Small laboratories and pilot lines coat wafers and plates with photoresist a few at a time. They need a benchtop spin coater that stands in a fume hood. One operator loads the work with tweezers, drips the liquid on with the guard closed, and runs stored recipes of several steps. Thrown liquid and spills must stay away from the electrics. Whatever gets dirty must lift out for washing without tools.

The liquids are photoresist, PGMEA and isopropanol. The room is at 15 to 35 °C. The laboratory supplies vacuum, and an exhausted waste bottle that takes one hose of 10 mm bore and one 6 mm tube.

We expect to sell 100 a year. The maker is a small instrument firm with general machining, fabrication, plastics and electronics assembly. Its regular suppliers cast, mould, form, cut, heat-treat and finish metals, plastics and rubber.

| Need | Target or limit |
|---|---|
| Work | wafers to SEMI M1 of 2 inch and 100 to 200 mm; round plates to 200 mm and 350 g |
| Top speed | 5,000 rpm with wafers; 1,800 rpm with the heaviest plate |
| Ramp, 200 mm wafer | 5,000 rpm within 1 s |
| Stop when the guard is opened | within 2 s, any load |
| Power or pump failure | work stays held |
| Longest run | 10 minutes at 5,000 rpm |
| Room in the hood, guard shut or standing open for loading | 420 wide, 600 deep, 750 mm high |
| Mass | 25 kg |
| Guard | opens with 20 N or less; stays where it is left |
| Mains | 100 V, 50/60 Hz, 400 W at most |
| Vacuum line | 60 kPa or more below atmosphere, 6 mm tube |
| Electrical safety | IEC 61010-1; earth path 0.1 ohm at most |
| Works cost | 4,500 euros |

# The design

## What tries to throw the wafer off

A 200 mm wafer weighs about 55 g. I assume that tweezers may leave it 1 mm off centre. At 6,000 rpm, which leaves room above the 5,000 asked, it pulls sideways with 0.055 × 0.001 × 628² = 22 N. I allow 410 g for the heaviest plate. It pulls as hard at 2,190 rpm, so the controller limits speed by the load entered.

One chuck for all sizes would have to suit a 2 inch wafer. A 28 mm chuck has 471 mm² under vacuum and holds with 26 N at 55 kPa. With wet friction of 0.1 that resists 2.6 N, and a 200 mm wafer at 5,000 rpm already needs 15 N. So there are two chucks on one nose: 28 mm for 2 inch wafers and 85 mm for 100 to 200 mm. The large one holds with 260 N, or 26 N sideways when wet, and stays 4.8 mm inside the flat of a 100 mm wafer. The small chuck is acetal; the wide one is black-anodised 6061.

## Ramps, stops and 400 W

Wet, the wide chuck carries 0.1 × 260 N × 25.8 mm = 0.67 N m. I limit ramps and stops to 0.45 N m. Wafer, rotor, chuck and coupling make about 4.8 kg cm², so 5,000 rpm takes about 0.6 s.

A 400 W drive and the 50 W control supply together would break the mains limit. I use a 200 W drive on a flat motor whose rotor of 1.0 kg cm² helps it control heavy plates. Its winding gives 0.21 × 628 × √(2/3) = 108 V peak at 6,000 rpm, under the 141 V that rectified 100 V mains provides.

## Motor under the spindle, vacuum from the side

A belt drive with the motor beside the spindle would save height, but adds belt pull on the bearings and a tensioner. The hood allows 750 mm and the in-line stack needs 660 with the lid upright, so the motor drives directly through a bellows coupling.

The motor then blocks the spindle's lower end, where a rotary union would go. Vacuum enters instead through a ring chamber between the two bearings, a cross hole and a 3.5 mm bore. Two PTFE lip seals close the chamber. A slinger and gutter catch what passes a worn seal, and a weep tube takes it to the waste bottle. Without power the valve joins chuck and pump, and a check valve holds the vacuum if the pump stops. A trap on the rear wall catches liquid that is sucked in.

## A stiff tower within 25 kg

Top speed is 100 Hz, so the tower's first resonance must lie well above it. Four 20 mm aluminium posts carry a 10 mm motor plate. Spigots centre the coupling housing on that plate and the spindle housing on the coupling housing.

An 8 mm steel base plate would weigh 0.343 × 0.443 × 0.008 × 7,850 = 9.5 kg and could take the machine to about 27 kg. A 4 mm plate with two welded 12 mm ribs weighs 5.4 kg. I estimate the first resonance at about 137 Hz, still to be tested. The servo drive stands on its own folded bracket, braced to the motor plate.

## Two bowls between solvent and electrics

The cup is 300 mm inside. A loose splash ring stands in it, with a 260 mm mouth that leaves 30 mm round a 200 mm wafer. Its top is 18 mm above the deck, 7 mm under the lid.

A cup alone would leave the works open whenever it is lifted out for washing. So a second bowl, the well, is welded under the deck and drains through a pipe at the rear. The bearing cap closes its middle with an O-ring, which also centres the cabinet on the spindle.

Cup, ring and well are 304, spun over turned mandrels. Press tools for deep drawing would not pay back at 100 a year within the cost target. The steep cup neck is turned and welded in.

## A lid that stays up

The shut lid's centre of gravity is 183 mm from the hinge pin. In 5 mm glass the lid would weigh 2.0 kg and need 3.6 N m to hold; lifting against that friction takes 7.2 / 0.338 = 21 N, over the limit. In clear 5 mm PVC it weighs 1.15 kg and needs 2.1 N m. Two 1.5 N m hinges hold it, and it lifts with (2.1 + 3.0) / 0.338 = 15 N. Flat routed sheets, solvent bonded, need no mould. With the lid shut, the operator drips through a fixed 10 mm hole in its top, 40 mm above a 200 mm wafer. The hole keeps out the 12 mm test finger of IEC 61010-1. A swinging cover over a wider port would let fingers reach the turning wafer, unless it had a switch and a lock of its own.

The lid's magnet switch and STOP are in series with the drive's safe stop input, so braking does not depend on the controller's software.

## Sheet, bar and bought parts

A moulded housing would carry tool cost over only 100 units a year. The cabinet is one folded 1.5 mm 304 strip with two welded side walls. Brackets are laser cut and bent; this asks for corner reliefs and open bends. Tower parts are turned or milled 6061. The spindle is hardened, ground 420 because seals run on it. Gaskets are laser-cut foam.

Motor, drive, coupling, C3 bearings, seals, hinges, valve, keypad, display and power supply are catalogue parts.

## Closing it up

1. Feet and posts go on the ribbed base.
2. Motor, coupling and the preassembled spindle unit follow, then valve, drive, electrics and wiring.
3. The welded cabinet is lowered over them. The bearing cap goes in from above and centres it before its screws are tightened.
4. Rear hoses and wires are joined through a hatch, and the control panel is closed on its gasket.
5. Drip collar, cup, ring, chuck and lid go on last.

## Check against the brief

- **Work sizes:** two chucks and the 260 mm mouth take the wafers, and plates of 85 to 200 mm. Smaller plates need the small chuck; their grip and speed limit on it have to be worked out. Wet grip on the wide chuck is 26 N against 22 N, on assumed friction, and braking torque comes on top: with a 200 mm wafer at 6,000 rpm, or 410 g at 2,190 rpm, the two together may exceed it. At the brief's speeds the pull is only 15 N and 12 N. Grip is to be tested. Until then the controller holds wafers to 5,000 rpm and the heaviest plate to 1,800. Entered as a wafer, 350 g would pull with 0.35 × 0.001 × 524² = 96 N, so the shut guard must hold a plate that flies off.
- **Speed:** met by rating, as the motor may turn 6,000 rpm, against 5,000 rpm with wafers and 1,800 rpm with the heaviest plate, where the controller sets its limits; the tower's resonance is still to be tested.
- **Ramp:** about 0.6 s by calculation; to be tested.
- **Stop:** 0.7 s with a 200 mm wafer from 6,000 rpm, 1.2 s with the heaviest plate, by calculation; to be tested. The lid has no lock, so a quick hand could arrive first, and safe access is missed. A lock must keep it shut until the spindle stands still, even when the power fails. Its bolt, its release and a standstill signal that does not depend on the controller's software have to be worked out.
- **Power or pump failure:** a power failure is met by the valve's rest position, while the laboratory's vacuum lasts. After a pump failure the check valve keeps the vacuum that is there; for how long is to be tested.
- **Ten-minute run:** to be tested. The seals make up to 38 W; I estimate 140 °C at their land and 95 °C at the bearings after a longer run in a 35 °C room.
- **Room:** met, 375 wide over knob and switch, 518 deep over the lid rests, 660 high. Swinging the lid right back reaches 817 mm from the front, so that position is for use outside the hood.
- **Mass:** estimated at 20 to 23 kg; to be weighed.
- **Lid:** met by calculation, 15 N, and 3.0 N m holding against 2.1.
- **Mains:** rated at 300 W, but the 400 W limit is not yet shown for ramps. The end of a ramp to 6,000 rpm briefly takes more, with 283 W at the shaft alone. Motor and drive losses and the control supply have to be added, and the torque cut near top speed if the sum passes 400 W; to be tested.
- **Vacuum:** the inlet takes 6 mm tube. The interlock switches at 55 kPa, which leaves 5 kPa for losses at the lowest line vacuum; to be tested.
- **Waste connections:** met, one 10 mm spout and one 6 mm weep outlet.
- **Liquids and washing:** chuck, ring and cup lift out by hand. The well, the drip collar and the lid stay on and are wiped in place, which falls short of the brief. Lifting out, they would bare the electrics, unsettle the chuck's seat and open the way to the wafer. Will the buyer accept wiping? The cup has no drain and is emptied by lifting it out. PGMEA attacks PVC, so drops must be wiped off. Whether the lid's sheets and bonded joints bear the vapour, and the acrylic display pane, the keypad and the buttons a splash, is to be tested; if not, they need other materials.
- **Thrown liquid and spills:** the well, the bearing cap's O-ring and the panel gasket keep them from the electrics by design; tightness is to be tested. The push buttons, the toggle, the lamp and the keypad's joint with the panel have no stated seal and need sealed types, boots or gaskets. A spill over the deck's rear edge can run down to the rear vents and the mains inlet, which need a drip rail above them.
- **Recipes:** the control board stores them; software to be tested.
- **Electrical safety:** cabinet, panel and mains units have their own earth connections; 0.1 ohm and the standard are to be tested.
- **Cost:** not costed. Spun bowls, flat lid sheets, folded metal and catalogue drive parts serve it.

## Fingers and flying plates

The lid lock is not yet in the model that follows, and its guard is not yet proven against a flying plate. A 200 mm plate of 350 g at 5,000 rpm carries ½ × 0.00175 × 524² = 240 J. Whether lid, lock, hinges and splash ring hold it has to be worked out and tried. Each of these holds up its release.

design.py (build123d, millimetres) builds the pieces and their assembly, and ends with product, the parts list, where each made piece names the folder of its shop programs. Its other words: bodies: what moves as one, the first standing still; joins: how the copies of a body hold; joints: a tree, each at 0 in the pose drawn; after: joints that move first; holds_by: the pair that keeps a setting, or hand, or load; stops: copies that meet at the end of a range; order: each copy with the way it comes from, and how far; show: about six seconds of the product at work; comes_out: pulls right out; along: threaded on before the wire is fixed; beside: lies by the product; yearly: how many are made in a year; spec: the ratings, loads, sizes and flows of such a product; turn: leaves its place by turning; drives: what moves each axis; tools: tool points with their payload; harnesses: wires and cables with their ends, holds and runs, cut to length; tolerances: datums, sizes and fits that matter, by piece. Part 1 of 5:

FILE: design.py
"""Benchtop spin coater with a 300 mm cup. The origin lies on the bench under the spindle; the operator stands at -y."""

import math

from build123d import *


CLEAR = {3: 3.4, 4: 4.5, 5: 5.5, 6: 6.6}  # clearance holes
CLINCH_HOLE = {3: 4.2, 4: 5.4}  # for self-clinching nuts
G18_D, G18_PITCH, G18_DEEP, G18_STUD, G18_BORE = 9.73, 0.907, 8, 6, 4.5  # ISO 228 G1/8 port and stud
PITCH = {3: 0.5, 4: 0.7, 5: 0.8, 6: 1, G18_D: G18_PITCH, 36: 1.5}
TAP_DRILL = {d: round(d - pitch, 1) for d, pitch in PITCH.items()}
PILOT_PLAY = 0.03  # comes off each spigot
LEAD_IN, EDGE = 0.5, 0.3

# Cabinet
WIDTH, HEIGHT = 350, 275
DECK_L, SLOPE_RUN, SLOPE_DROP = 346, 104, 70
SHEET, BEND_R = 1.5, 2  # the welded edges along the side walls are dressed round by hand and drawn square
WELL_D, WELL_FLANGE_D, WELL_DEPTH = 304, 330, 93  # under the cup
WELL_NECK_D, WELL_NECK_BORE, WELL_NECK_DEPTH, WELL_NECK_H, WELL_HOLE = 92, 86, 61, 12, 90  # the spindle unit lifts out through it
WELL_CROWN_D, WELL_CROWN_DEPTH, WELL_GUTTER_R = 104, 70, 12
DRAIN_D, DRAIN_WALL, DRAIN_HOLE, DRAIN_BEND_R, DRAIN_SPOUT = 10, 1, 10.2, 20, 38  # takes a hose of 10 bore
GUSSET_W, GUSSET_TOE, GUSSET_DEPTH, GUSSET_COPE = 11, 5, 6, 3  # braces the drain pipe
WINDOW_W, WINDOW_H, WINDOW_R = 314, 94, 5  # under the control panel
SIDE_FLANGE = 20
CABINET_SCREW_X, CABINET_SCREW_YS = 163, (-245, -75, 86, 141)
HATCH_W, HATCH_H, HATCH_Z = 144, 120, 76  # service opening in the rear wall
CABINET_STUD = (105, 115)  # earth stud in the rear wall
REAR_Y, KNEE_Y = DECK_L / 2, -DECK_L / 2
FRONT_Y = KNEE_Y - SLOPE_RUN
SLOPE = math.degrees(math.atan2(SLOPE_DROP, SLOPE_RUN))
LABEL_T = 0.2
CAUTION_LABEL, CAUTION_AT = (50, 50), (-138, -141)
WARNING_LABEL, WARNING_AT = (31, 55), (145, -136)

# Base
BASE_T, BASE_INSET = 4, 3.5
RIB_L, RIB_SIDE, RIB_YS = 300, 12, CABINET_SCREW_YS[1:3]
FOOT_D, FOOT_SOLE_D, FOOT_H, FOOT_SEAT, FOOT_RECESS_D, FOOT_WASHER = 30, 25, 16, 4.2, 11, (5.3, 12.6, 1)
FEET = [(x, y) for x in (-130, 130) for y in (-232, 128)]
VENT_L, VENT_W, VENT_PITCH = 40, 5, 12
BASE_VENTS, BASE_VENT_Y = 9, 15
BASE_STUDS = [(120, 100), (100, 100), (110, 140), (20, -250)]  # one for each earth wire: inlet, filter, cabinet, terminals
BASE_Z = FOOT_H + BASE_T
DECK_Z = BASE_Z + HEIGHT

# Rear wall, as seen from behind and from the middle of its hatch
COVER_W, COVER_H, COVER_T = 178, 132, 2
COVER_SCREWS = [(x, y) for x in (-81, 81) for y in (-50, 50)]
REAR_VENTS, REAR_VENTS_AT = 11, (-90, 92)
TRAP_AT, TRAP_PORT_HOLE = (120, 45), 18  # the middle of the trap head's lower edge
INLET_AT, BULKHEAD_AT, DRAIN_AT, WEEP_AT = (-120, -13), (120, -54), (0, 79), (45, 79)
DRAIN_GROMMET_HOLE, DRAIN_CAP_L, DRAIN_CAP_WALL = 16, 13, 1.5
INLET_CUT_W, INLET_CUT_H, INLET_SCREW_X, INLET_T = 27.5, 32, 20, 3  # IEC 60320 C14 with fuse
INLET_MOUTH_Y, INLET_DEEP, INLET_TABS = 5, 24, {"L": (-8, -6), "N": (8, -6), "PE": (0, 9)}
INLET_FLANGE, INLET_MOUTH, INLET_MOUTH_DEEP = [(15.5, -18), (27, 0), (15.5, 18)], (24.6, 16.6), 17
INLET_PINS, INLET_PIN, INLET_DRAWER, INLET_DRAWER_Y = [(-7, -2), (7, -2), (0, 2)], (2, 4, 15.5), (24, 7, 1), -11
TAB_W, TAB_T, TAB_L = 4.8, 0.8, 7
BULKHEAD_THREAD, BULKHEAD_OUT, BULKHEAD_IN, BULKHEAD_RELEASE, BULKHEAD_NUT = 14, 12, 23, 3, (17, 4)

# Cup and splash ring; depths are counted down from the deck
SPUN_T, SPUN_R = 1, 2
CUP_D, CUP_FLANGE_D, CUP_LOWER_D, CUP_STEP = 300, 324, 288, 45
NECK_D, NECK_FOOT_D, NECK_DEPTH = 34, 38, 23.5
BOSS_D, BOSS_DEPTH, BOSS_FOOT_D, BOSS_R = 54, 35, 58, 4
LEDGE_D, LEDGE_DEPTH, FLOOR_SLOPE, GUTTER_R = 72, 43.5, 24, 12
SEAM_D, NECK_WALL = 68, 1.5  # the turned neck is welded into the ledge
RING_D, RING_MOUTH_D, RING_RISE, RING_SLOPE = 296, 260, 18, 30

# Lid; heights are counted up from the deck, with the lid shut
LID_H, LID_T = 30, 5
LID_WALL_H = LID_H - LID_T
LID_OPEN, LID_STOP = 66, 210  # a push on the open lid meets only the hinges' friction until it lies on its rests
DRIP_HOLE_D = 10  # keeps out the 12 mm test finger
KNOB_Y, KNOB_Z, KNOB_D, KNOB_L, KNOB_FOOT_D, KNOB_WAIST_D, KNOB_HEAD_H, KNOB_STUD = -155, 12, 18, 14, 12, 10, 4, (6, 13)
HINGE_X, HINGE_BACK, HINGE_UP = 140, 10, 8
HINGE_L, HINGE_LEAF_H, HINGE_LEAF_T, HINGE_HOLES, HINGE_HOLE_D, HINGE_WAIST, HINGE_WAIST_R = 44, 11, 2.5, 34, 4.3, 1, 60
HINGE_BARREL_D, HINGE_BODY_L, HINGE_ARM_L, HINGE_RING_L, HINGE_SEAM = 11, 26, 5, 3, 0.6
HINGE_PIN_D, HINGE_HEAD_D, HINGE_HEAD_H = 5, 7, 1.5
HINGE_DROP, HINGE_HEEL, HINGE_RIB = 20, 12, 5  # fixed leaf
HINGE_WEB = [(-7, -10), (HINGE_RIB - HINGE_BACK, -16), (4, -3), (-4, -3)]  # from the fixed leaf to the barrel
BACKING_L, BACKING_H, BACKING_T = WIDTH - 2 * (SHEET + HINGE_X), 60, 4  # flat bar behind each hinge
BACKING_TOP = HINGE_DROP - HINGE_UP - SHEET - BEND_R
REST_D, REST_L, REST_NOSE, REST_THREAD, REST_HOLE = 20, 68, 13, (6, 22), 8  # under each hinge
REST_SLANT = math.radians(LID_STOP - 180)
REST_DROP = (LID_H - HINGE_UP) / math.cos(REST_SLANT) + (REST_L - REST_NOSE - HINGE_BACK) * math.tan(REST_SLANT) + REST_D / 2  # from the hinge's pin
HINGE_SCREW_XS = [side * HINGE_X + end * HINGE_HOLES / 2 for side in (-1, 1) for end in (-1, 1)]

# Lid interlock
INTERLOCK_Y = -115
MAGNET_L, MAGNET_H, MAGNET_T, MAGNET_EAR_T, MAGNET_HOLES, MAGNET_Z = 24, 14, 8.5, 5, 33, 9
REED_L, REED_H, REED_T, REED_HOLES, REED_DROP, REED_RISE = 31, 11, 6.5, 23, 10, 2
GROMMET_Y, GROMMET_DROP, GROMMET_HOLE, GROMMET_BORE, GROMMET_LIP = -80, 13, 12, 2.5, 2
GROMMET_BARB = 1.2  # the inner lip
MAGNET_SCREW_YS = [INTERLOCK_Y + end * MAGNET_HOLES / 2 for end in (-1, 1)]
REED_SCREW_YS = [INTERLOCK_Y + end * REED_HOLES / 2 for end in (-1, 1)]

# Control panel; places are across and up the slope, from its middle
PANEL_W, PANEL_H, PANEL_T, PANEL_R = 340, 120, 2, 5
PANEL_SCREWS = [(x, y) for x in (-165, 0, 165) for y in (-55, 55)]
PANEL_GAP, PANEL_GASKET_T, PANEL_GASKET_W, GASKET_EAR_D = 1, 1.5, 6, 9.5  # squeezed 33%
PANEL_SPACER = (3.2, 6, PANEL_GAP)  # bore, outside, thickness
DISPLAY_AT, KEYPAD_AT = (-68, 9.5), (61, 0)
START_AT, STOP_AT, POWER_AT = [(134, y) for y in (36, 5.5, -29)]
LAMP_AT, TOGGLE_AT = [(-145, y) for y in (36, 11)]
BEZEL_W, BEZEL_H, BEZEL_T, BEZEL_SCREWS = 118, 63, 4, (108, 29)
BEZEL_WINDOW, BEZEL_CHAMFER, PANE, PANE_T = (99, 39), 1.5, (102, 47), 1.5
PANE_GASKET, PANE_GASKET_T, GASKET_REBATE, REBATE_R, REBATE_PLAY = (114.5, 56), 1, 0.7, 3.5, 0.5  # squeezed 30%
PANE_REBATE = GASKET_REBATE + PANE_T
LCD_BOARD, LCD_HOLES, LCD_FRAME, LCD_VIEW = (98, 60), (93, 55), (96.8, 39.5), (77, 25.2)  # 2004 module
LCD_CUT = [side + 0.6 for side in LCD_FRAME]
LCD_FRONT, LCD_STANDOFF, LCD_STANDOFF_D, BOARD_T = 7.6, 8, 4.2, 1.6
LCD_FRAME_T, LCD_STRIP = 0.5, (90, 2.4, 5)
LCD_STRIP_YS = [side * (LCD_FRAME[1] / 2 - LCD_STRIP[1]) for side in (-1, 1)]
LCD_HEADER_BODY, LCD_CHIPS, LCD_CHIP_D, LCD_CHIP_H = (16 * 2.54, 2.54, 2.5), [(x, -2, -BOARD_T) for x in (-20, 20)], 16, 2
LCD_HEADER = (-20, LCD_HOLES[1] / 2, -BOARD_T - LCD_HEADER_BODY[2])
KEYPAD_W, KEYPAD_T, KEY_FIELD, KEY_FIELD_R = 108, 5, 85, 5
KEY_ROWS, KEY_PITCH, KEY_W, KEY_R, KEY_H = 4, 19.05, 15.5, 2, 1.6
KEYPAD_STUDS, KEYPAD_SOCKET, KEYPAD_SOCKET_Y, KEYPAD_CUT, KEYPAD_BACK = 80, (22.5, 6), -28, (30, 12, 2), 7
KEYPAD_LAYER = 1  # floor, key mat and face
PANEL_STUD = (95, 10)  # earth stud under the keypad
BUTTON_W, POWER_W, BUTTON_H, BUTTON_RIM, BUTTON_PROUD, BUTTON_THREAD, BUTTON_TRAVEL = 18, 24, 11, 1.5, 1, 16, 2.5
BUTTON_BUSH_L, BUTTON_BLOCK_D, BUTTON_DEEP, BUTTON_TABS, BUTTON_TAB = 11, 14.5, 24, (7, 9), (2.8, 0.5)
BUTTON_FLOOR, PLUNGER_D, PLUNGER_FOOT_D, PLUNGER_FOOT_H, BUTTON_PLAY = 4, 6, 8.8, 2, 0.2
GUARD_L, GUARD_H, GUARD_SILL, GUARD_FLOOR, GUARD_EAR = 23, 12, 8, 1, (2.5, 4)
GUARD_PIN_D, GUARD_PIN_Y, GUARD_PIN_Z, FLAP_T, FLAP_KNUCKLE_D = 1.5, 11.2, 14.5, 1.2, 3.6
TOGGLE_THREAD, TOGGLE_BUSH, TOGGLE_PIVOT, TOGGLE_LEVER, TOGGLE_TILT, TOGGLE_NUT = 6, 7, 5, 11.5, 12.5, (12, 2)
TOGGLE_NUT_NOTCH = (1, 1.2)  # wide, deep
LAMP_D, LAMP_H, LAMP_THREAD, LAMP_LENS_D = 10, 4, 8, 3.5
TOGGLE_CASE, TOGGLE_DEEP, TOGGLE_BALL_R, TOGGLE_TAGS, TAG_L, LAMP_DEEP = (7.9, 13.2), 9.7, 2.2, 4.7, 4.2, 16
LENS_RIM_D, LENS_RIM_H, BUTTON_NUT, LAMP_NUT = 4.5, 1, (20, 3), (10, 2)

# Spindle unit
POST_D, POST_H, POST_PITCH, POST_THREAD = 20, 88, 96, (6, 14)  # blind threads: size, depth
MOTOR_PLATE_W, MOTOR_PLATE_T = 120, 10
MOTOR_W, MOTOR_L, MOTOR_FLANGE_T, MOTOR_SPIGOT_D, MOTOR_CIRCLE = 80, 76, 8, 70, 90  # 80 mm servo flange, flat type
MOTOR_SPIGOT_H, MOTOR_CORNER, MOTOR_RECESS_D, ENCODER_W, ENCODER_L = 3, 6, 11, 56, 17
MOTOR_SHAFT_D, MOTOR_SHAFT_L, MOTOR_SHAFT_IN, MOTOR_KEY, MOTOR_KEY_L, MOTOR_KEY_Z, MOTOR_KEY_SINK = 14, 30, 60, 5, 18, 19, 3
MOTOR_PLUG, MOTOR_PLUG_ZS, MOTOR_PLUG_OUT = (18, 12, 12), (-32, -52), 46
COUPLING_D, COUPLING_L, COUPLING_HUB, BELLOWS_WAVES, BELLOWS_BORE, BELLOWS_GROOVE = 40, 44, 14, 4, 24, (14, 1.8)
CLAMP_SCREWS = [(6, 14, z) for z in (5, COUPLING_L - 5)]
BELL_H, BELL_D, BELL_BORE, BELL_FLANGE_D, BELL_CIRCLE, BELL_ROOF, BELL_SPIGOT_H = 60, 72, 44, 96, 82, 6, 4
BELL_WINDOW, BELL_WINDOW_AT, BELL_THREAD = (40, 10), (CLAMP_SCREWS[0][1], 29), (4, 10)
FLANGE_T = 8
HOUSING_D, HOUSING_CIRCLE, HOUSING_THREAD = 52, 62, (3, 8)
BEARING_BORE, BEARING_D, BEARING_W, BEARING_INNER_D = 12, 32, 10, 18.4  # 6201
LOWER_BEARING_Z, UPPER_BEARING_Z, ABUTMENT_D = 2, 42, 27
SEAL_BORE, SEAL_D, SEAL_W, SEAL_LIP, SEAL_CASE, SEAL_PRESS = 17, 26, 7, 0.8, 1.5, 0.09  # the land's ends are the shoulders of slinger and upper bearing
CHAMBER_D, CHAMBER_H, CHAMBER_Z = 22, 8, 29
OUTLET_Z, OUTLET_DEEP, PORT_FACE, PORT_FACE_D = 27, 9.5, 24, 18  # the outlet's bore begins under the chamber's floor
SLINGER_D, SLINGER_T, SLINGER_BORE, WEEP_Z, WEEP_GROOVE_W, WEEP_GROOVE_D = 25, 2, 12.1, 16, 3, 30
WEEP_PORT_Z, WEEP_THREAD, WEEP_DEEP, WEEP_FACE_D = 15, (5, 6), 9.5, 13  # the fitting's bore begins under the gutter's floor
BREATHER_D, BREATHER_Y = 2, 14.8
WAVE_D, WAVE_BORE, WAVE_T, WAVE_H, WAVES = 31.6, 26.4, 0.4, 1.6, 3  # 3.0 high when free; 50 N
CLIP_T, CLIP_GROOVE_D, CLIP_GROOVE_W, CLIP_BACK, CLIP_LUG, CLIP_EYE = 1, 11.5, 1.1, 1.8, 3.3, 1.7  # DIN 471, 12 x 1
CAP_T, CAP_CIRCLE, CAP_BORE, CAP_SEAL_D, CAP_BOSS_D, CAP_BOSS_H = 6, 42, 19.5, 22, 28, 3
CAP_SKIRT, CAP_LIP, CAP_PLAY, CAP_FLAT_D, CAP_FALL = 5, 2, 0.3, 51, 1
CAP_RING, CAP_GROOVE_D, CAP_GROOVE_Z, CAP_GROOVE_W = (80, 3), 81, -3, 3.5  # the O-ring in the well's neck, squeezed 17%
LOCK_NUT_D, LOCK_NUT_H, LOCK_PITCH, LOCK_SLOTS = 22, 8, 1, 3
TAIL_D, KEY_SIDE, KEY_L, KEY_SINK = 10, 3, 10, 1.8  # DIN 6885
STEM_D, CROSS_HOLE_D, RELIEF_W, RELIEF_DEEP = 11.95, 3, 1, 0.2
MOTOR_Z = BASE_Z + POST_H
HOUSING_Z = MOTOR_Z + MOTOR_PLATE_T + BELL_H
COUPLING_Z = MOTOR_Z + MOTOR_SHAFT_L - COUPLING_HUB
TAIL_Z = COUPLING_Z + COUPLING_L - COUPLING_HUB - HOUSING_Z
KEY_Z = TAIL_Z + COUPLING_HUB / 2
LOCK_THREAD_Z, SLINGER_Z, CLIP_Z = LOWER_BEARING_Z - LOCK_NUT_H - 2, LOWER_BEARING_Z + BEARING_W, UPPER_BEARING_Z + BEARING_W
LAND_Z = WEEP_Z + SLINGER_T / 2
SLINGER_H = LAND_Z - SLINGER_Z
HOUSING_H = CLIP_Z + WAVE_H

# Drip collar
COLLAR_D, COLLAR_H, COLLAR_WALL, COLLAR_SKIRT, COLLAR_CROWN = 56, 11.5, 2, 3, 3.5
SET_SCREW_D, SET_SCREW_L, FLAT_UP, FLAT_R, FLAT_L = 4, 8, 7.5, 4.5, 5
PIN_D, PIN_L, PIN_PROUD, PIN_CIRCLE, PIN_TIP_D, PIN_POINT, PIN_SEAT_D = 3, 14, 8, 20, 0.3, 2, 2.95

# Spindle nose and chuck
NOSE_D, NOSE_L, NOSE_BORE, NOSE_DEPTH, NOSE_PLAY = 10, 20, 3.5, 21, 0.03
NOSE_RING, NOSE_RING_UP, NOSE_GROOVE_D, NOSE_GROOVE_W = (7, 1.5), 3.5, 7.4, 2  # the O-ring that seals and grips each chuck, squeezed 13%
CHUCK_D, CHUCK_H = 28, 21  # the small chuck, for wafers to 50.8, lies in the cup's neck
NAIL_GROOVE = (23, 11.5, 8)  # floor diameter, lower flank, width
WIDE_CHUCK_D, WIDE_CHUCK_H, WIDE_CHUCK_RIM, WIDE_HUB_H = 85, 27.5, 3, 21.5  # exchange chuck for wafers of 100 to 200
WIDE_CHANNEL_CIRCLES, WIDE_CHUCK_AT = (19, 38, 57, 76), (30, 235)  # it lies on the bench behind the cabinet
CHANNEL_CIRCLES, CHANNEL_W, CHANNEL_DEEP, CHANNELS = (16, 23), 1.5, 0.5, 4
PIN_HOLES, PIN_HOLE_D, PIN_HOLE_DEEP, FUNNEL_D, FUNNEL_ANGLE, CHUCK_MOUTH = 10, 3.3, 9, 6.5, 60, 0.6
CHUCK_Z = DECK_Z - NOSE_DEPTH - NOSE_L
COLLAR_Z, TIP_Z = CHUCK_Z - COLLAR_H - HOUSING_Z, CHUCK_Z + NOSE_L - HOUSING_Z
NOSE_BORE_L = TIP_Z - CHAMBER_Z + CROSS_HOLE_D

# Vacuum parts
BRACKET_T, BRACKET_FOOT, BRACKET_SCREW_OUT = 2, 25, 16
VACUUM_X, VACUUM_Y, VACUUM_W, VACUUM_H, VACUUM_SCREWS = -33, 92, 46, 70, 28
TRAP_L, TRAP_OUT, TRAP_H, TRAP_PORT_Z, TRAP_INLET_Z, TRAP_SCREWS, TRAP_THREAD = 54, 34, 54, 23, 44, 38, (4, 10)
TRAP_POCKET, TRAP_POCKET_THREAD, TRAP_RISERS, TRAP_PASSAGE_D = 15, 12, 26, 5
TRAP_W, TRAP_PASSAGE_L = TRAP_OUT + TRAP_L / 2, TRAP_OUT + TRAP_PASSAGE_D / 2
BOWL_THREAD, BOWL_NECK, BOWL_RELIEF_D, BOWL_RELIEF_W = 36, 11, 33.7, 3  # M36 x 1.5, DIN 76 run-out
BOWL_D, BOWL_BORE, BOWL_H, BOWL_FLOOR, BOWL_RIM_D, BOWL_RIM_H = 33, 28, 66, 4, 54, 12
FLUTES, FLUTE_D, FLUTE_CIRCLE = 8, 12, 60
BOWL_RING_BORE, BOWL_CORD, BOWL_GROOVE_W, BOWL_GROOVE_DEEP = 40, 2, 2.7, 1.6
DIP_D, DIP_BORE, DIP_L, DIP_SEAT_D, DIP_SEAT_L, DIP_SEAT_DEEP, DIP_PRESS = 8, 4, 27, 6, 5, 6, 0.03
VALVE_Z = 42  # on the bracket
VALVE_L, VALVE_W, VALVE_T, VALVE_PITCH, VALVE_HOLES = 44, 27, 18, 16, [(-17.5, 9), (17.5, 9)]
SPOOL_D, SPOOL_L, SPOOL_WAIST_D, SPOOL_WAIST_L, SPOOL_TRAVEL, VALVE_WAY_D, VALVE_WAYS = 6, 32, 2, 8.5, 4, 3, 10
COIL_L, COIL_W, COIL_H, VACUUM_SWITCH_W, HEXAGON_H = 34, 24, 22, 24, 5
HOSE_D, FITTING_H, FITTING_D, FITTING_BODY_H, FITTING_FLATS, FITTING_SEAT = 6, 19, 11.8, 16.5, 13, 2
WEEP_STUD, WEEP_BORE, WEEP_FLATS = 4, 2.5, 11  # M5 fitting
COLLET_BORE, COLLET_D, RELEASE_D, RELEASE_H = HOSE_D + 0.2, 8, 10, 1.4

# Electrics
DRIVE_W, DRIVE_H, DRIVE_D, DRIVE_SINK, DRIVE_HOLES, DRIVE_EAR_T = 40, 168, 135, 40, 156, 4
DRIVE_CASE_H, DRIVE_FIN_ROOT, DRIVE_FIN_PITCH, DRIVE_FINS, DRIVE_DISPLAY, DRIVE_DISPLAY_Y = 143, 5, 5, 6, (32, 17, 2), 57
DRIVE_BRACKET_AT, DRIVE_BRACKET_H, DRIVE_BRACKET_W, DRIVE_BRACKET_T, DRIVE_BEND_R = (97, 82), 178, 56, 3, 4
FRONT_WEB, REAR_WEB, WEB_TOE = (110, 70), (66, 22), 25  # long at the foot and at the top; high at the end
DRIVE_FOOT, DRIVE_SCREW_OUT, FRONT_FOOT_SCREWS, REAR_FOOT_SCREWS = 19, 12, (-16, -102), (14, 58)
DRIVE_X, DRIVE_Z = 31, 94  # on the bracket
BRACE_L, BRACE_W, BRACE_SLOT = 58, 20, 9
DRIVE_TERMINALS, DRIVE_SOCKETS = (-8, -11, DRIVE_D - 4), [(8, y, DRIVE_D - 4) for y in (29, 7, -17, -46)]
DRIVE_POLE_PITCH, DRIVE_POLES = 7.5, {"mains": 30, "motor": -7, "resistor": -34}  # up the terminal strip
RESISTOR_L, RESISTOR_W, RESISTOR_H, RESISTOR_CASE_L, RESISTOR_HOLES, RESISTOR_EAR_T = 100, 30, 13, 72, 90, 2
RESISTOR_CORE = (RESISTOR_CASE_L, RESISTOR_W - 2 * RESISTOR_EAR_T, RESISTOR_H - 2 * RESISTOR_EAR_T)
RESISTOR_AT, BRACKET_TIES = (-62, 85), [(-95, 22), (-89, 55)]  # on the bracket's web
SUPPLY_AT, SUPPLY_L, SUPPLY_W, SUPPLY_H, SUPPLY_HOLES = (-108, -25), 99, 82, 30, (74, 62)
SUPPLY_LEDGE, SUPPLY_LEDGE_H, SUPPLY_TERMINALS, SUPPLY_PITCH = 17, 5, (SUPPLY_L / 2 - 2, -14, 15), 9.5
SUPPLY_POLES, SUPPLY_STRIP_W, SUPPLY_VENTS, SUPPLY_VENT_PITCH, SUPPLY_THREAD_DEEP = 5, 15, 8, 8, 4  # a screw may enter its base by 2; these enter by 1.6
FILTER_AT, FILTER_L, FILTER_W, FILTER_H, FILTER_HOLES, FILTER_EAR_T = (64, 107), 52, 45, 29, 75, 0.8
FILTER_TABS, FILTER_TAB_Z, FILTER_BUSH_D = {"L": (13, 0), "N": (-13, 0)}, 20, 12
BOARD_AT, BOARD_W, BOARD_H, BOARD_R, BOARD_HOLES, BOARD_LIFT, STANDOFF_THREAD_L = (-70, -195), 140, 100, 2, (130, 90), 10, 6
RAIL_AT, RAIL_L, RAIL_SCREWS, RAIL_HOOK, RAIL_HOOK_H = (64, -185), 100, 84, 0.7, 5.5
RAIL_W, RAIL_H, RAIL_BACK_W, RAIL_T = 35, 7.5, 27, 1  # EN 60715
CONTACTOR_X, CONTACTOR = 18.5, (45, 58, 51, 35, 73, 5)  # wide, across, shoulder, nose, high, poles
TERMINAL_POLES, TERMINAL_PITCH, TERMINAL_H = 6, 6.2, 42
TERMINAL_BLOCK = (TERMINAL_POLES * TERMINAL_PITCH, 48, 32, 33, TERMINAL_H, TERMINAL_POLES)
WIRE_MOUTH, TERMINAL_SEAM, CURRENT_BAR = (3.5, 16, 6), 0.4, (3.5, 46, 2)
BRIDGE_BACK, BRIDGE_PIN, BRIDGE_CAP = (8.7, 1, 3), (2.5, 1, 27), (11, 4, 5)
CURRENT_BARS = [((k - (TERMINAL_POLES - 1) / 2) * TERMINAL_PITCH, 0, TERMINAL_H - BRIDGE_PIN[2]) for k in range(TERMINAL_POLES)]
BRIDGES = [(2 * k * TERMINAL_PITCH, 0, TERMINAL_H) for k in (-1, 0, 1)]  # live, neutral, earth
END_CLAMP = (5, 46, 16, 24, 28, 0)
END_CLAMP_XS = [CONTACTOR_X - (CONTACTOR[0] + END_CLAMP[0]) / 2 - TERMINAL_BLOCK[0], CONTACTOR_X + (CONTACTOR[0] + END_CLAMP[0]) / 2]
TIE_MOUNT_W, TIE_MOUNT_H, TIE_MOUNT_T, TIE_BRIDGE_W, RING_TAG_T = 19, 5, 1.5, 8, 0.8
BASE_TIES = [(64, 5, 0), (85, -90, 35), (138, -185, 0), (-50, -122, 90), (-54, 0, 0), (-58, -85, 0)]  # x, y, turn
WALL_TIES, FRONT_TIE = [(-90, 220), (-150, 100), (-215, 110)], (125, 90)  # along the wall, up
STAY_AT, STAY_W, STAY_H, STAY_SCREWS = (45, -124), 30, 116, 16
STAY_SLOT, STAY_SLOT_Z, STAY_PITCH, STAY_SLOTS, LEAD_BUNDLE_D = (10, 4), 36, 12, 7, 5
SWITCH_PLUG_AT = [-70, 120, 100]  # the vacuum switch's plug pair, just inside the hatch
SOCKETS = {"supply": ("JST VH 2", -48, 42), "lid": ("JST XH 2", -60, 25), "vacuum": ("JST XH 4", -5, 42), "drive": ("JST XH 7", 22, 42), "coil": ("JST PH 2", 50, 42),
           "toggle": ("JST PH 4", -58, -25), "display": ("JST XH 16", -18, -40), "keypad": ("JST XH 8", 40, -40), "buttons": ("JST PH 5", 56, 5),
           "safe stop": ("JST XH 3", 60, 16)}  # on the control board

# Mains plug, lying on the bench
PLUG_AT, PLUG_W, PLUG_GRIP, PLUG_L = (250, -50), 26, 26, 46
PLUG_R, PLUG_RIB_PITCH = 8, 4
BLADE, BLADE_PITCH, BLADE_Y, BLADE_HOLE_Z, EARTH_PIN_D, EARTH_PIN_L, EARTH_PIN_Y = (1.5, 6.35, 17.5), 12.7, 5.2, -11.7, 4.75, 20.6, -6.7  # NEMA 5-15P
CORD_LOOP = [[240, 100, 3], [280, 175, 3], [345, 130, 3], [290, 65, 4], [225, 130, 10], [235, 280, 3], [160, 315, 20]]

UP = (Align.CENTER, Align.CENTER, Align.MIN)
DOWN = (Align.CENTER, Align.CENTER, Align.MAX)
FLIP, TO_RIGHT, TO_LEFT, TO_REAR, TO_FRONT = Rot(180, 0, 0), Rot(0, 90, 0), Rot(0, -90, 0), Rot(-90, 0, 0), Rot(90, 0, 0)
FACE_LEFT, FACE_RIGHT = Plane((0, 0, 0), (0, -1, 0), (-1, 0, 0)).location, Plane.YZ.location
HOUSING_PORT = Pos(-PORT_FACE, 0, OUTLET_Z) * TO_LEFT
WEEP_PORT = Pos(0, PORT_FACE, WEEP_PORT_Z) * TO_REAR
TRAP_PORT_SPOTS = [(0, TRAP_INLET_Z), *[(side * TRAP_RISERS / 2, TRAP_PORT_Z) for side in (1, -1)]]  # spindle, valve, vacuum switch
TRAP_PORTS = [Pos(x, -TRAP_OUT, z) * TO_FRONT for x, z in TRAP_PORT_SPOTS]
TRAP_MOUNTS = [Pos(side * TRAP_SCREWS / 2, -TRAP_OUT, TRAP_INLET_Z) * TO_FRONT for side in (-1, 1)]
NOSE_FLAT = Pos(0, -FLAT_R, FLAT_UP) * TO_FRONT  # from the drip collar's seat
VALVE_PORTS = [Pos(0, VALVE_W / 2, VALVE_T / 2) * TO_REAR, *[Pos(side * VALVE_PITCH / 2, -VALVE_W / 2, VALVE_T / 2) * TO_FRONT for side in (1, -1)]]  # chuck, pump, vent
FILTER_SIDES = [Rot(0, 0, turn) * Pos(FILTER_L / 2 + TAB_L, 0, FILTER_TAB_Z) * FACE_RIGHT for turn in (0, 180)]  # line, load
FILTER_LOAD_TABS = {pole: (-x, y) for pole, (x, y) in FILTER_TABS.items()}  # each pole runs straight through
FILTER_POLES = [Pos(0, FILTER_TABS[pole][0], FILTER_TAB_Z) * FACE_RIGHT for pole in "LN"]
BUTTON_BACK = Pos(0, 0, -BUTTON_DEEP - TAB_L) * FLIP
RESISTOR_SEAT = Pos(0, *RESISTOR_AT) * TO_LEFT
BRACE_SEAT = Pos(0, POST_PITCH / 2 - DRIVE_BRACKET_AT[1], POST_H + MOTOR_PLATE_T)  # on the drive bracket
BRACE_SCREW = Pos(0, 0, DRIVE_SCREW_OUT) * TO_LEFT
SLOPE_FACE = Pos(0, KNEE_Y - SLOPE_RUN / 2, HEIGHT - SLOPE_DROP / 2) * Rot(SLOPE, 0, 0)
HATCH_FACE = Plane((0, REAR_Y, HATCH_Z), (-1, 0, 0), (0, 1, 0)).location


def corners(across, along, at=(0, 0)):
    return [(at[0] + i * across / 2, at[1] + j * along / 2) for i in (-1, 1) for j in (-1, 1)]


def pair(across, at=(0, 0)):
    return [(at[0] + i * across / 2, at[1]) for i in (-1, 1)]


def bolt_circle(d, start=45):
    return [(d / 2 * math.cos(math.radians(start + 90 * k)), d / 2 * math.sin(math.radians(start + 90 * k))) for k in range(4)]


def blind_thread(d, deep):
    """Radius of the tap drill, radius and depth of the thread, and depth drilled."""
    return TAP_DRILL[d] / 2, d / 2, deep, deep + math.ceil(3 * PITCH[d])


POSTS, PINS = corners(POST_PITCH, POST_PITCH), pair(PIN_CIRCLE)
CABINET_SCREWS = [(side * CABINET_SCREW_X, y) for side in (-1, 1) for y in CABINET_SCREW_YS]
SUPPLY_SCREWS = corners(*SUPPLY_HOLES[::-1], SUPPLY_AT)
BOARD_SCREWS = corners(*BOARD_HOLES, BOARD_AT)
FILTER_SCREWS = [(FILTER_AT[0], FILTER_AT[1] + side * FILTER_HOLES / 2) for side in (-1, 1)]
VACUUM_FOOT_SCREWS = pair(VACUUM_SCREWS, (VACUUM_X, VACUUM_Y - BRACKET_SCREW_OUT))
DRIVE_FOOT_HOLES = [(web - DRIVE_SCREW_OUT, y) for web, ys in ((DRIVE_BRACKET_T, FRONT_FOOT_SCREWS), (DRIVE_BRACKET_W, REAR_FOOT_SCREWS)) for y in ys]
DRIVE_FOOT_SCREWS = [(DRIVE_BRACKET_AT[0] + x, DRIVE_BRACKET_AT[1] + y) for x, y in DRIVE_FOOT_HOLES]
BRACKET_NUTS = [*[Pos(DRIVE_X, -DRIVE_BRACKET_T, DRIVE_Z + end * DRIVE_HOLES / 2) * TO_FRONT for end in (-1, 1)],
                *[RESISTOR_SEAT * Pos(p) for p in pair(RESISTOR_HOLES)], BRACE_SEAT * BRACE_SCREW]
BRACKET_SCREWS = [*VACUUM_FOOT_SCREWS, *pair(STAY_SCREWS, (STAY_AT[0], STAY_AT[1] + BRACKET_SCREW_OUT))]


def half_section(*points):
    """The half section of a round piece, as (radius, height)."""
    return Face(Wire.make_polygon([(r, 0, z) for r, z in points]))


def land(r, low, high, below=0, above=0, slope=1):
    """One diameter of a turned outline, with a chamfer below and above: negative in a bore, and slope times as long as deep."""
    start = [(r - below, low), (r, low + abs(below) * slope)] if below else [(r, low)]
    finish = [(r, high - abs(above) * slope), (r - above, high)] if above else [(r, high)]
    return start + finish


def turned_section(outside, inside=None):
    return half_section(*outside, *reversed(inside or [(0, outside[0][1]), (0, outside[-1][1])]))


def groove_section(floor_d, low, wide):
    """The half section of a groove that is cut from outside."""
    return half_section((floor_d / 2, low), (floor_d, low), (floor_d, low + wide), (floor_d / 2, low + wide))


def angle_section(along_x, along_y, thick, radius=BEND_R):
    """A sheet bent square, with its outer corner on the origin."""
    with BuildSketch() as section:
        Polygon((0, 0), (along_x, 0), (along_x, thick), (thick, thick), (thick, along_y), (0, along_y), align=None)
        fillet(section.vertices().sort_by_distance((thick, thick, 0))[0], radius)
        fillet(section.vertices().sort_by_distance((0, 0, 0))[0], radius + thick)
    return section.sketch


def mandrel_line(points):
    """The line that a spun sheet lies on, through (radius, height, corner radius)."""
    with BuildLine() as line:
        FilletPolyline(*[p[:2] for p in points], radius=[p[2] for p in points[1:-1]])
    return line.wire()


def spun_section(points):
    with BuildSketch(Plane.XZ) as section:
        with BuildLine():
            add(mandrel_line(points))
            offset(amount=SPUN_T, side=Side.RIGHT)
        make_face()
    return section.sketch


# ---------------------------------------------------------------- cabinet


def cabinet_profile(inset):
    """The cabinet seen from the side, so far inside its skin."""
    knee, brow = inset * math.tan(math.radians(SLOPE / 2)), inset * math.tan(math.radians(45 - SLOPE / 2))
    with BuildSketch(Plane.YZ) as profile:
        Polygon((FRONT_Y + inset, 0), (REAR_Y - inset, 0), (REAR_Y - inset, HEIGHT - inset), (KNEE_Y + knee, HEIGHT - inset),
                (FRONT_Y + inset, HEIGHT - SLOPE_DROP - brow), align=None)
        fillet(profile.vertices().filter_by(lambda v: v.Y > 1), BEND_R + SHEET - inset)
    return profile.sketch


def make_cabinet_shell():
    with BuildPart() as shell:
        extrude(cabinet_profile(0) - cabinet_profile(SHEET), WIDTH / 2, both=True)
        with Locations((0, 0, HEIGHT)):
            Hole(WELL_D / 2, SHEET)
        with BuildSketch(SLOPE_FACE):
            RectangleRounded(WINDOW_W, WINDOW_H, WINDOW_R)
            with Locations(PANEL_SCREWS):
                Circle(CLINCH_HOLE[3] / 2)
        with BuildSketch(HATCH_FACE):
            RectangleRounded(HATCH_W, HATCH_H, 5)
            with Locations(COVER_SCREWS):
                Circle(CLINCH_HOLE[4] / 2)
            with Locations(REAR_VENTS_AT), GridLocations(VENT_PITCH, 0, REAR_VENTS, 1):
                SlotOverall(VENT_L, VENT_W, rotation=90)
            with Locations(INLET_AT):
                RectangleRounded(INLET_CUT_W, INLET_CUT_H, 1.5)
                with Locations(pair(2 * INLET_SCREW_X)):
                    Circle(CLEAR[3] / 2)
            with Locations(TRAP_AT):
                with Locations(TRAP_PORT_SPOTS):
                    Circle(TRAP_PORT_HOLE / 2)
                with Locations(pair(TRAP_SCREWS, (0, TRAP_INLET_Z))):
                    Circle(CLEAR[4] / 2)
            with Locations(BULKHEAD_AT, WEEP_AT):
                Circle(BULKHEAD_THREAD / 2 + 0.25)
            with Locations(DRAIN_AT):
                Circle(DRAIN_GROMMET_HOLE / 2)
        extrude(amount=-SHEET, mode=Mode.SUBTRACT)
        with BuildSketch(Plane.XZ.offset(-REAR_Y)):
            with Locations([(x, HEIGHT + HINGE_UP - HINGE_DROP) for x in HINGE_SCREW_XS]):
                Circle(CLEAR[5] / 2)  # wide, for the scatter of the welded backings
            with Locations(pair(2 * HINGE_X, (0, HEIGHT + HINGE_UP - REST_DROP))):
                Circle(REST_HOLE / 2)
            with Locations(CABINET_STUD):
                Circle(4 / 2)
        extrude(amount=SHEET, mode=Mode.SUBTRACT)
    return shell.part


def side_wall():
    """The left wall before its interlock holes; the outer face lies on x = 0."""
    with BuildPart() as wall:
        extrude(Plane.XZ * angle_section(SIDE_FLANGE, HEIGHT, SHEET), -FRONT_Y, both=True)
        extrude(cabinet_profile(SHEET), SIDE_FLANGE, mode=Mode.INTERSECT)
        with Locations([(WIDTH / 2 - CABINET_SCREW_X, y) for y in CABINET_SCREW_YS]):
            Hole(CLINCH_HOLE[4] / 2)
    return wall.part


def make_left_wall():
    with BuildPart() as wall:
        add(side_wall())
        with BuildSketch(Plane.YZ):
            with Locations([(y, HEIGHT - REED_DROP) for y in REED_SCREW_YS]):
                Circle(CLINCH_HOLE[3] / 2)
            with Locations((GROMMET_Y, HEIGHT - GROMMET_DROP)):
                Circle(GROMMET_HOLE / 2)
        extrude(amount=SHEET, mode=Mode.SUBTRACT)
    return wall.part


def make_right_wall():
    with BuildPart() as wall:
        mirror(side_wall(), Plane.YZ)
    return wall.part


def make_hinge_backing():
    """It takes the hinge's screws, which lie on y = 0, and the lid's rest, and leads their moment past the thin rear wall into the side wall."""
    with BuildPart() as backing:
        with Locations((0, BACKING_TOP - BACKING_H / 2)):
            Box(BACKING_L, BACKING_H, BACKING_T, align=UP)
        with Locations(pair(HINGE_HOLES)):
            Hole(4 / 2)
        with Locations((0, HINGE_DROP - REST_DROP)):
            Hole(CLEAR[6] / 2)
    return backing.part


def make_base_plate():
    with BuildPart() as plate:
        with BuildSketch():
            with Locations((0, (REAR_Y + FRONT_Y) / 2)):
                RectangleRounded(WIDTH - 2 * BASE_INSET, REAR_Y - FRONT_Y - 2 * BASE_INSET, 5)
            with Locations((DRIVE_BRACKET_AT[0] + DRIVE_X, BASE_VENT_Y)), GridLocations(0, VENT_PITCH, 1, BASE_VENTS):
                SlotOverall(VENT_L, VENT_W, mode=Mode.SUBTRACT)  # air inlet under the servo drive
        extrude(amount=BASE_T)
        with Locations(POSTS):
            Hole(CLEAR[6] / 2)
        with Locations(CABINET_SCREWS):
            Hole(CLEAR[6] / 2)  # wide, as the bearing cap centres the welded cabinet
        with Locations(SUPPLY_SCREWS):
            Hole(CLEAR[3] / 2)
        with Locations(FEET):
            Hole(5 / 2)
        with Locations(*BASE_STUDS, *BRACKET_SCREWS, *DRIVE_FOOT_SCREWS, *FILTER_SCREWS, *pair(RAIL_SCREWS, RAIL_AT)):
            Hole(4 / 2)
        with Locations(BOARD_SCREWS):
            Hole(3 / 2)
    return plate.part


def make_base_rib():
    """Two of them under the base plate keep the spindle's first resonance more than a third above top speed."""
    with BuildPart() as rib:
        Box(RIB_L, RIB_SIDE, RIB_SIDE, align=DOWN)
    return rib.part


def make_rear_cover():
    """A blank plate: every hose, pipe and wire ends on the fixed wall beside it."""
    with BuildPart() as cover:
        with BuildSketch():
            RectangleRounded(COVER_W, COVER_H, 5)
        extrude(amount=COVER_T)
        with Locations(COVER_SCREWS):
            Hole(CLEAR[4] / 2)
    return cover.part


def make_foot():
    with BuildPart() as foot:
        Cone(FOOT_SOLE_D / 2, FOOT_D / 2, FOOT_H, align=UP)
        fillet(foot.edges().group_by(Axis.Z)[0], 1.5)
        with Locations(FLIP):
            CounterBoreHole(FOOT_WASHER[0] / 2, FOOT_RECESS_D / 2, FOOT_H - FOOT_SEAT)
        with Locations((0, 0, FOOT_H - FOOT_SEAT)):
            Cylinder(FOOT_WASHER[1] / 2, FOOT_WASHER[2], align=UP, mode=Mode.SUBTRACT)  # room of the moulded-in washer
    return foot.part


def make_label(size):
    with BuildPart() as label:
        with BuildSketch():
            RectangleRounded(*size, 2)
        extrude(amount=LABEL_T)
    return label.part


# ---------------------------------------------------------------- cup

SPUN_TRIM = 2  # the middle holes and the mouth are spun so much further in, then cut back
GUTTER_DEPTH = LEDGE_DEPTH + (CUP_LOWER_D - LEDGE_D) / 2 * math.tan(math.radians(FLOOR_SLOPE))
CUP_LINE = [(SEAM_D / 2 - SPUN_TRIM, -LEDGE_DEPTH), (LEDGE_D / 2, -LEDGE_DEPTH, BOSS_R), (CUP_LOWER_D / 2, -GUTTER_DEPTH, GUTTER_R),
            (CUP_LOWER_D / 2, -CUP_STEP, SPUN_R), (CUP_D / 2, -CUP_STEP, SPUN_R), (CUP_D / 2, SPUN_T, SPUN_R), (CUP_FLANGE_D / 2, SPUN_T)]
WELL_LINE = [(WELL_HOLE / 2 - SPUN_TRIM, -WELL_CROWN_DEPTH), (WELL_CROWN_D / 2, -WELL_CROWN_DEPTH, BOSS_R),
             (WELL_D / 2, -WELL_DEPTH, WELL_GUTTER_R), (WELL_D / 2, -SHEET, SPUN_R), (WELL_FLANGE_D / 2, -SHEET)]
NECK_BORE, NECK_SOLE, WELL_NECK_SOLE = NECK_D - 2 * SPUN_T, -LEDGE_DEPTH - SPUN_T, -WELL_NECK_DEPTH - WELL_NECK_H
NECK_LINE = [(SEAM_D / 2, -LEDGE_DEPTH), (BOSS_FOOT_D / 2, -LEDGE_DEPTH, BOSS_R), (BOSS_D / 2, -BOSS_DEPTH, BOSS_R), (NECK_FOOT_D / 2, -BOSS_DEPTH, 2.5), (NECK_D / 2, -NECK_DEPTH)]

NECK_INSIDE = [(BOSS_FOOT_D / 2 - NECK_WALL, NECK_SOLE), (BOSS_D / 2 - 2 * NECK_WALL, -BOSS_DEPTH - NECK_WALL), (NECK_FOOT_D / 2 - NECK_WALL, -BOSS_DEPTH - NECK_WALL),
               (NECK_BORE / 2, -NECK_DEPTH)]
WELL_NECK_OUTSIDE = [*land(WELL_HOLE / 2 - 0.1, WELL_NECK_SOLE, -WELL_CROWN_DEPTH, EDGE), *land(WELL_NECK_D / 2, -WELL_CROWN_DEPTH, -WELL_NECK_DEPTH)]
WELL_NECK_INSIDE = land(WELL_NECK_BORE / 2, WELL_NECK_SOLE, -WELL_NECK_DEPTH, 0, -0.7, slope=2)
WELL_CORNER = math.atan2((WELL_D - WELL_CROWN_D) / 2, WELL_DEPTH - WELL_CROWN_DEPTH)
DRAIN_Y, DRAIN_DEPTH = WELL_D / 2 - WELL_GUTTER_R, WELL_DEPTH + WELL_GUTTER_R * (1 - 1 / math.tan(WELL_CORNER / 2))  # the lowest line of the well's gutter
DRAIN_DROP = HEIGHT - DRAIN_DEPTH - HATCH_Z - DRAIN_AT[1]
RING_FALL = math.tan(math.radians(RING_SLOPE))
RING_LIP = SPUN_T / math.cos(math.radians(RING_SLOPE))
RING_LINE = [(RING_MOUTH_D / 2 - SPUN_TRIM, RING_LIP - SPUN_TRIM * RING_FALL),
             (RING_D / 2 - SPUN_T, RING_LIP + ((RING_D - RING_MOUTH_D) / 2 - SPUN_T) * RING_FALL, SPUN_R), (RING_D / 2 - SPUN_T, RING_RISE + CUP_STEP)]


def make_cup():
    """The flange's underside lies on z = 0. The floor drains outward into the gutter; the step carries the splash ring."""
    with BuildPart() as cup:
        revolve(spun_section(CUP_LINE), Axis.Z)
        Hole(SEAM_D / 2)
    return cup.part


def make_cup_neck():
    """The cup's raised centre, which is too steep to be spun from the middle of its blank. Heights as in the cup."""
    with BuildPart() as neck:
        with BuildSketch(Plane.XZ):
            with BuildLine():
                add(mandrel_line(NECK_LINE))
                Polyline(NECK_LINE[0], (SEAM_D / 2, NECK_SOLE), *NECK_INSIDE, NECK_LINE[-1])
            make_face()
        revolve(axis=Axis.Z)
    return neck.part


def make_well():
    """It stays in the deck when the cup is lifted out, catches spills and keeps hands from the works. The deck's top is z = 0."""
    with BuildPart() as well:
        revolve(spun_section(WELL_LINE), Axis.Z)
        Hole(WELL_HOLE / 2)
        with Locations((0, DRAIN_Y)):
            Hole(DRAIN_HOLE / 2)
    return well.part


def make_well_neck():
    """Its bore takes the bearing cap's O-ring, which shuts the solvent space off from the electrics. Heights as in the well."""
    with BuildPart() as neck:
        revolve(turned_section(WELL_NECK_OUTSIDE, WELL_NECK_INSIDE), Axis.Z)
    return neck.part


def make_drain_pipe():
    """It leads spills and fumes from the well past the electrics, to the hose of an exhausted waste bottle. Its inlet lies on the origin."""
    with BuildPart() as pipe:
        with BuildLine(Plane.YZ):
            FilletPolyline((0, 0), (0, -DRAIN_DROP), (DRAIN_BEND_R + DRAIN_SPOUT, -DRAIN_DROP), radius=DRAIN_BEND_R)
        with BuildSketch():
            Circle(DRAIN_D / 2)
            Circle(DRAIN_D / 2 - DRAIN_WALL, mode=Mode.SUBTRACT)
        sweep()
    return pipe.part


def make_drain_gusset():
    """It leads the push of a hose from the pipe into the well's wall, past the thin gutter. The deck's top is z = 0."""
    pipe_y, wall_y = DRAIN_Y + DRAIN_D / 2, WELL_D / 2 + SPUN_T
    foot_z, gutter_z = DRAIN_BEND_R - DRAIN_DEPTH - DRAIN_DROP, WELL_GUTTER_R - DRAIN_DEPTH
    with BuildPart() as gusset:
        with BuildSketch(Plane.YZ):
            Polygon((pipe_y, foot_z), (pipe_y + GUSSET_TOE, foot_z), (wall_y + GUSSET_W, -WELL_DEPTH), (wall_y + GUSSET_W, -GUSSET_DEPTH),
                    (wall_y, -GUSSET_DEPTH), (wall_y, gutter_z), (pipe_y, gutter_z), align=None)
            with Locations((DRAIN_Y, gutter_z)):
                Circle(WELL_GUTTER_R + SPUN_T, mode=Mode.SUBTRACT)
            with Locations((pipe_y, -DRAIN_DEPTH)):
                Circle(GUSSET_COPE, mode=Mode.SUBTRACT)  # room for the pipe's bead
        extrude(amount=SHEET / 2, both=True)
    return gusset.part


def make_drain_cap():
    """It shuts the pipe in transport, and makes way for the hose."""
    with BuildPart() as cap:
        Cylinder(DRAIN_D / 2 + DRAIN_CAP_WALL, DRAIN_CAP_L + DRAIN_CAP_WALL, align=UP)
        fillet(cap.edges().group_by(Axis.Z)[-1], DRAIN_CAP_WALL)
        Cylinder(DRAIN_D / 2 - 0.2, DRAIN_CAP_L, align=UP, mode=Mode.SUBTRACT)
    return cap.part


def make_splash_ring():
    """As it lies on the mandrel: the mouth on z = 0, the skirt upward."""
    with BuildPart() as ring:
        revolve(spun_section(RING_LINE), Axis.Z)
        Hole(RING_MOUTH_D / 2)
    return ring.part


# ---------------------------------------------------------------- lid

REST_OUTSIDE = [*land(REST_D / 2, 0, REST_L - REST_NOSE, EDGE), (REST_D / 2 - REST_NOSE * math.tan(REST_SLANT), REST_L)]


def make_lid_top():
    with BuildPart() as top:
        Box(WIDTH, DECK_L, LID_T, align=UP)
        Hole(DRIP_HOLE_D / 2)
    return top.part


def lid_wall(length, holes=(), hole_d=0):
    """A strip lying flat, with the edge that meets the deck on y = 0."""
    with BuildPart() as wall:
        Box(length, LID_WALL_H, LID_T, align=(Align.CENTER, Align.MIN, Align.MIN))
        if holes:
            with Locations(holes):
                Hole(hole_d / 2)
    return wall.part


def make_lid_front_wall():
    return lid_wall(WIDTH)


def make_lid_rear_wall():
    return lid_wall(WIDTH, [(x, HINGE_UP) for x in HINGE_SCREW_XS], 4)


def make_lid_left_wall():
    return lid_wall(DECK_L - 2 * LID_T, [(y, MAGNET_Z) for y in MAGNET_SCREW_YS], 3)


def make_lid_right_wall():
    return lid_wall(DECK_L - 2 * LID_T, [(KNOB_Y, KNOB_Z)], CLEAR[6])


def make_lid_knob():
    with BuildPart() as knob:
        revolve(turned_section([(KNOB_FOOT_D / 2, 0), (KNOB_WAIST_D / 2, KNOB_L / 2), *land(KNOB_D / 2, KNOB_L - KNOB_HEAD_H, KNOB_L)]), Axis.Z)
        _, waist, _, crown = knob.edges().filter_by(GeomType.CIRCLE).sort_by(Axis.Z)
        fillet([waist, crown], 3)
        Cylinder(KNOB_STUD[0] / 2, KNOB_STUD[1], align=DOWN)
    return knob.part


def hinge_leaf(height, heel=0, waist=0):
    with BuildSketch(Plane.XZ.offset(HINGE_BACK)) as leaf:
        with Locations((0, height - heel / 2)):
            RectangleRounded(HINGE_L, HINGE_LEAF_H + heel, 2.5)
        with Locations(pair(HINGE_HOLES, (0, height))):
            Circle(HINGE_HOLE_D / 2, mode=Mode.SUBTRACT)
        if waist:
            with Locations((0, height)), GridLocations(0, HINGE_LEAF_H + 2 * (HINGE_WAIST_R - waist), 1, 2):
                Circle(HINGE_WAIST_R, mode=Mode.SUBTRACT)
    return leaf.sketch


def make_hinge_fixed_leaf():
    """The pin runs along x through the origin; the barrel holds the friction cartridge."""
    barrel_l = HINGE_BODY_L - HINGE_ARM_L - 0.1
    with BuildPart() as leaf:
        extrude(hinge_leaf(-HINGE_DROP, HINGE_HEEL), -HINGE_LEAF_T)
        with Locations((0, -HINGE_BACK, -HINGE_DROP - HINGE_LEAF_H / 2)):
            Box(HINGE_BODY_L, HINGE_RIB, HINGE_DROP - 0.5, align=(Align.CENTER, Align.MIN, Align.MIN))
        with BuildSketch(Plane.YZ.offset(HINGE_BODY_L / 2)):
            Circle(HINGE_BARREL_D / 2)
            Polygon(*HINGE_WEB, align=None)
            Circle(HINGE_PIN_D / 2 + 0.02, mode=Mode.SUBTRACT)
        extrude(amount=-barrel_l)
        with Locations(Pos(HINGE_BODY_L / 2, 0, 0) * TO_RIGHT):
            Hole(HINGE_HEAD_D / 2 + 0.1, HINGE_HEAD_H + 0.1)  # takes the pin's head
        with BuildSketch(Plane.YZ.offset(HINGE_BODY_L / 2 - barrel_l + HINGE_RING_L)):
            Circle(HINGE_BARREL_D / 2)
            Circle(HINGE_BARREL_D / 2 - HINGE_SEAM, mode=Mode.SUBTRACT)
        extrude(amount=HINGE_SEAM, mode=Mode.SUBTRACT)  # seam of the cartridge's end ring
    return leaf.part


def make_hinge_moving_leaf():
    """As it stands with the lid shut."""
    with BuildPart() as leaf:
        extrude(hinge_leaf(0, waist=HINGE_WAIST), -HINGE_LEAF_T)
        with BuildSketch(Plane.YZ.offset(-HINGE_BODY_L / 2)):
            Circle(HINGE_BARREL_D / 2)
            Rectangle(HINGE_BACK, HINGE_LEAF_H - 2 * HINGE_WAIST, align=(Align.MAX, Align.CENTER))
        extrude(amount=HINGE_ARM_L)
        with Locations(Pos(HINGE_BODY_L / 2, 0, 0) * TO_RIGHT):
            Cylinder(HINGE_PIN_D / 2, HINGE_BODY_L, align=DOWN)
            Cylinder(HINGE_HEAD_D / 2, HINGE_HEAD_H, align=DOWN)
    return leaf.part


def make_lid_rest():
    """The lid's top lies on its cone when swung right back, 80 from the pin, so that a hand on the lid does not lever the rear wall."""
    with BuildPart() as rest:
        revolve(turned_section(REST_OUTSIDE), Axis.Z)
        with Locations(FLIP):
            CounterBoreHole(*blind_thread(*REST_THREAD))
    return rest.part
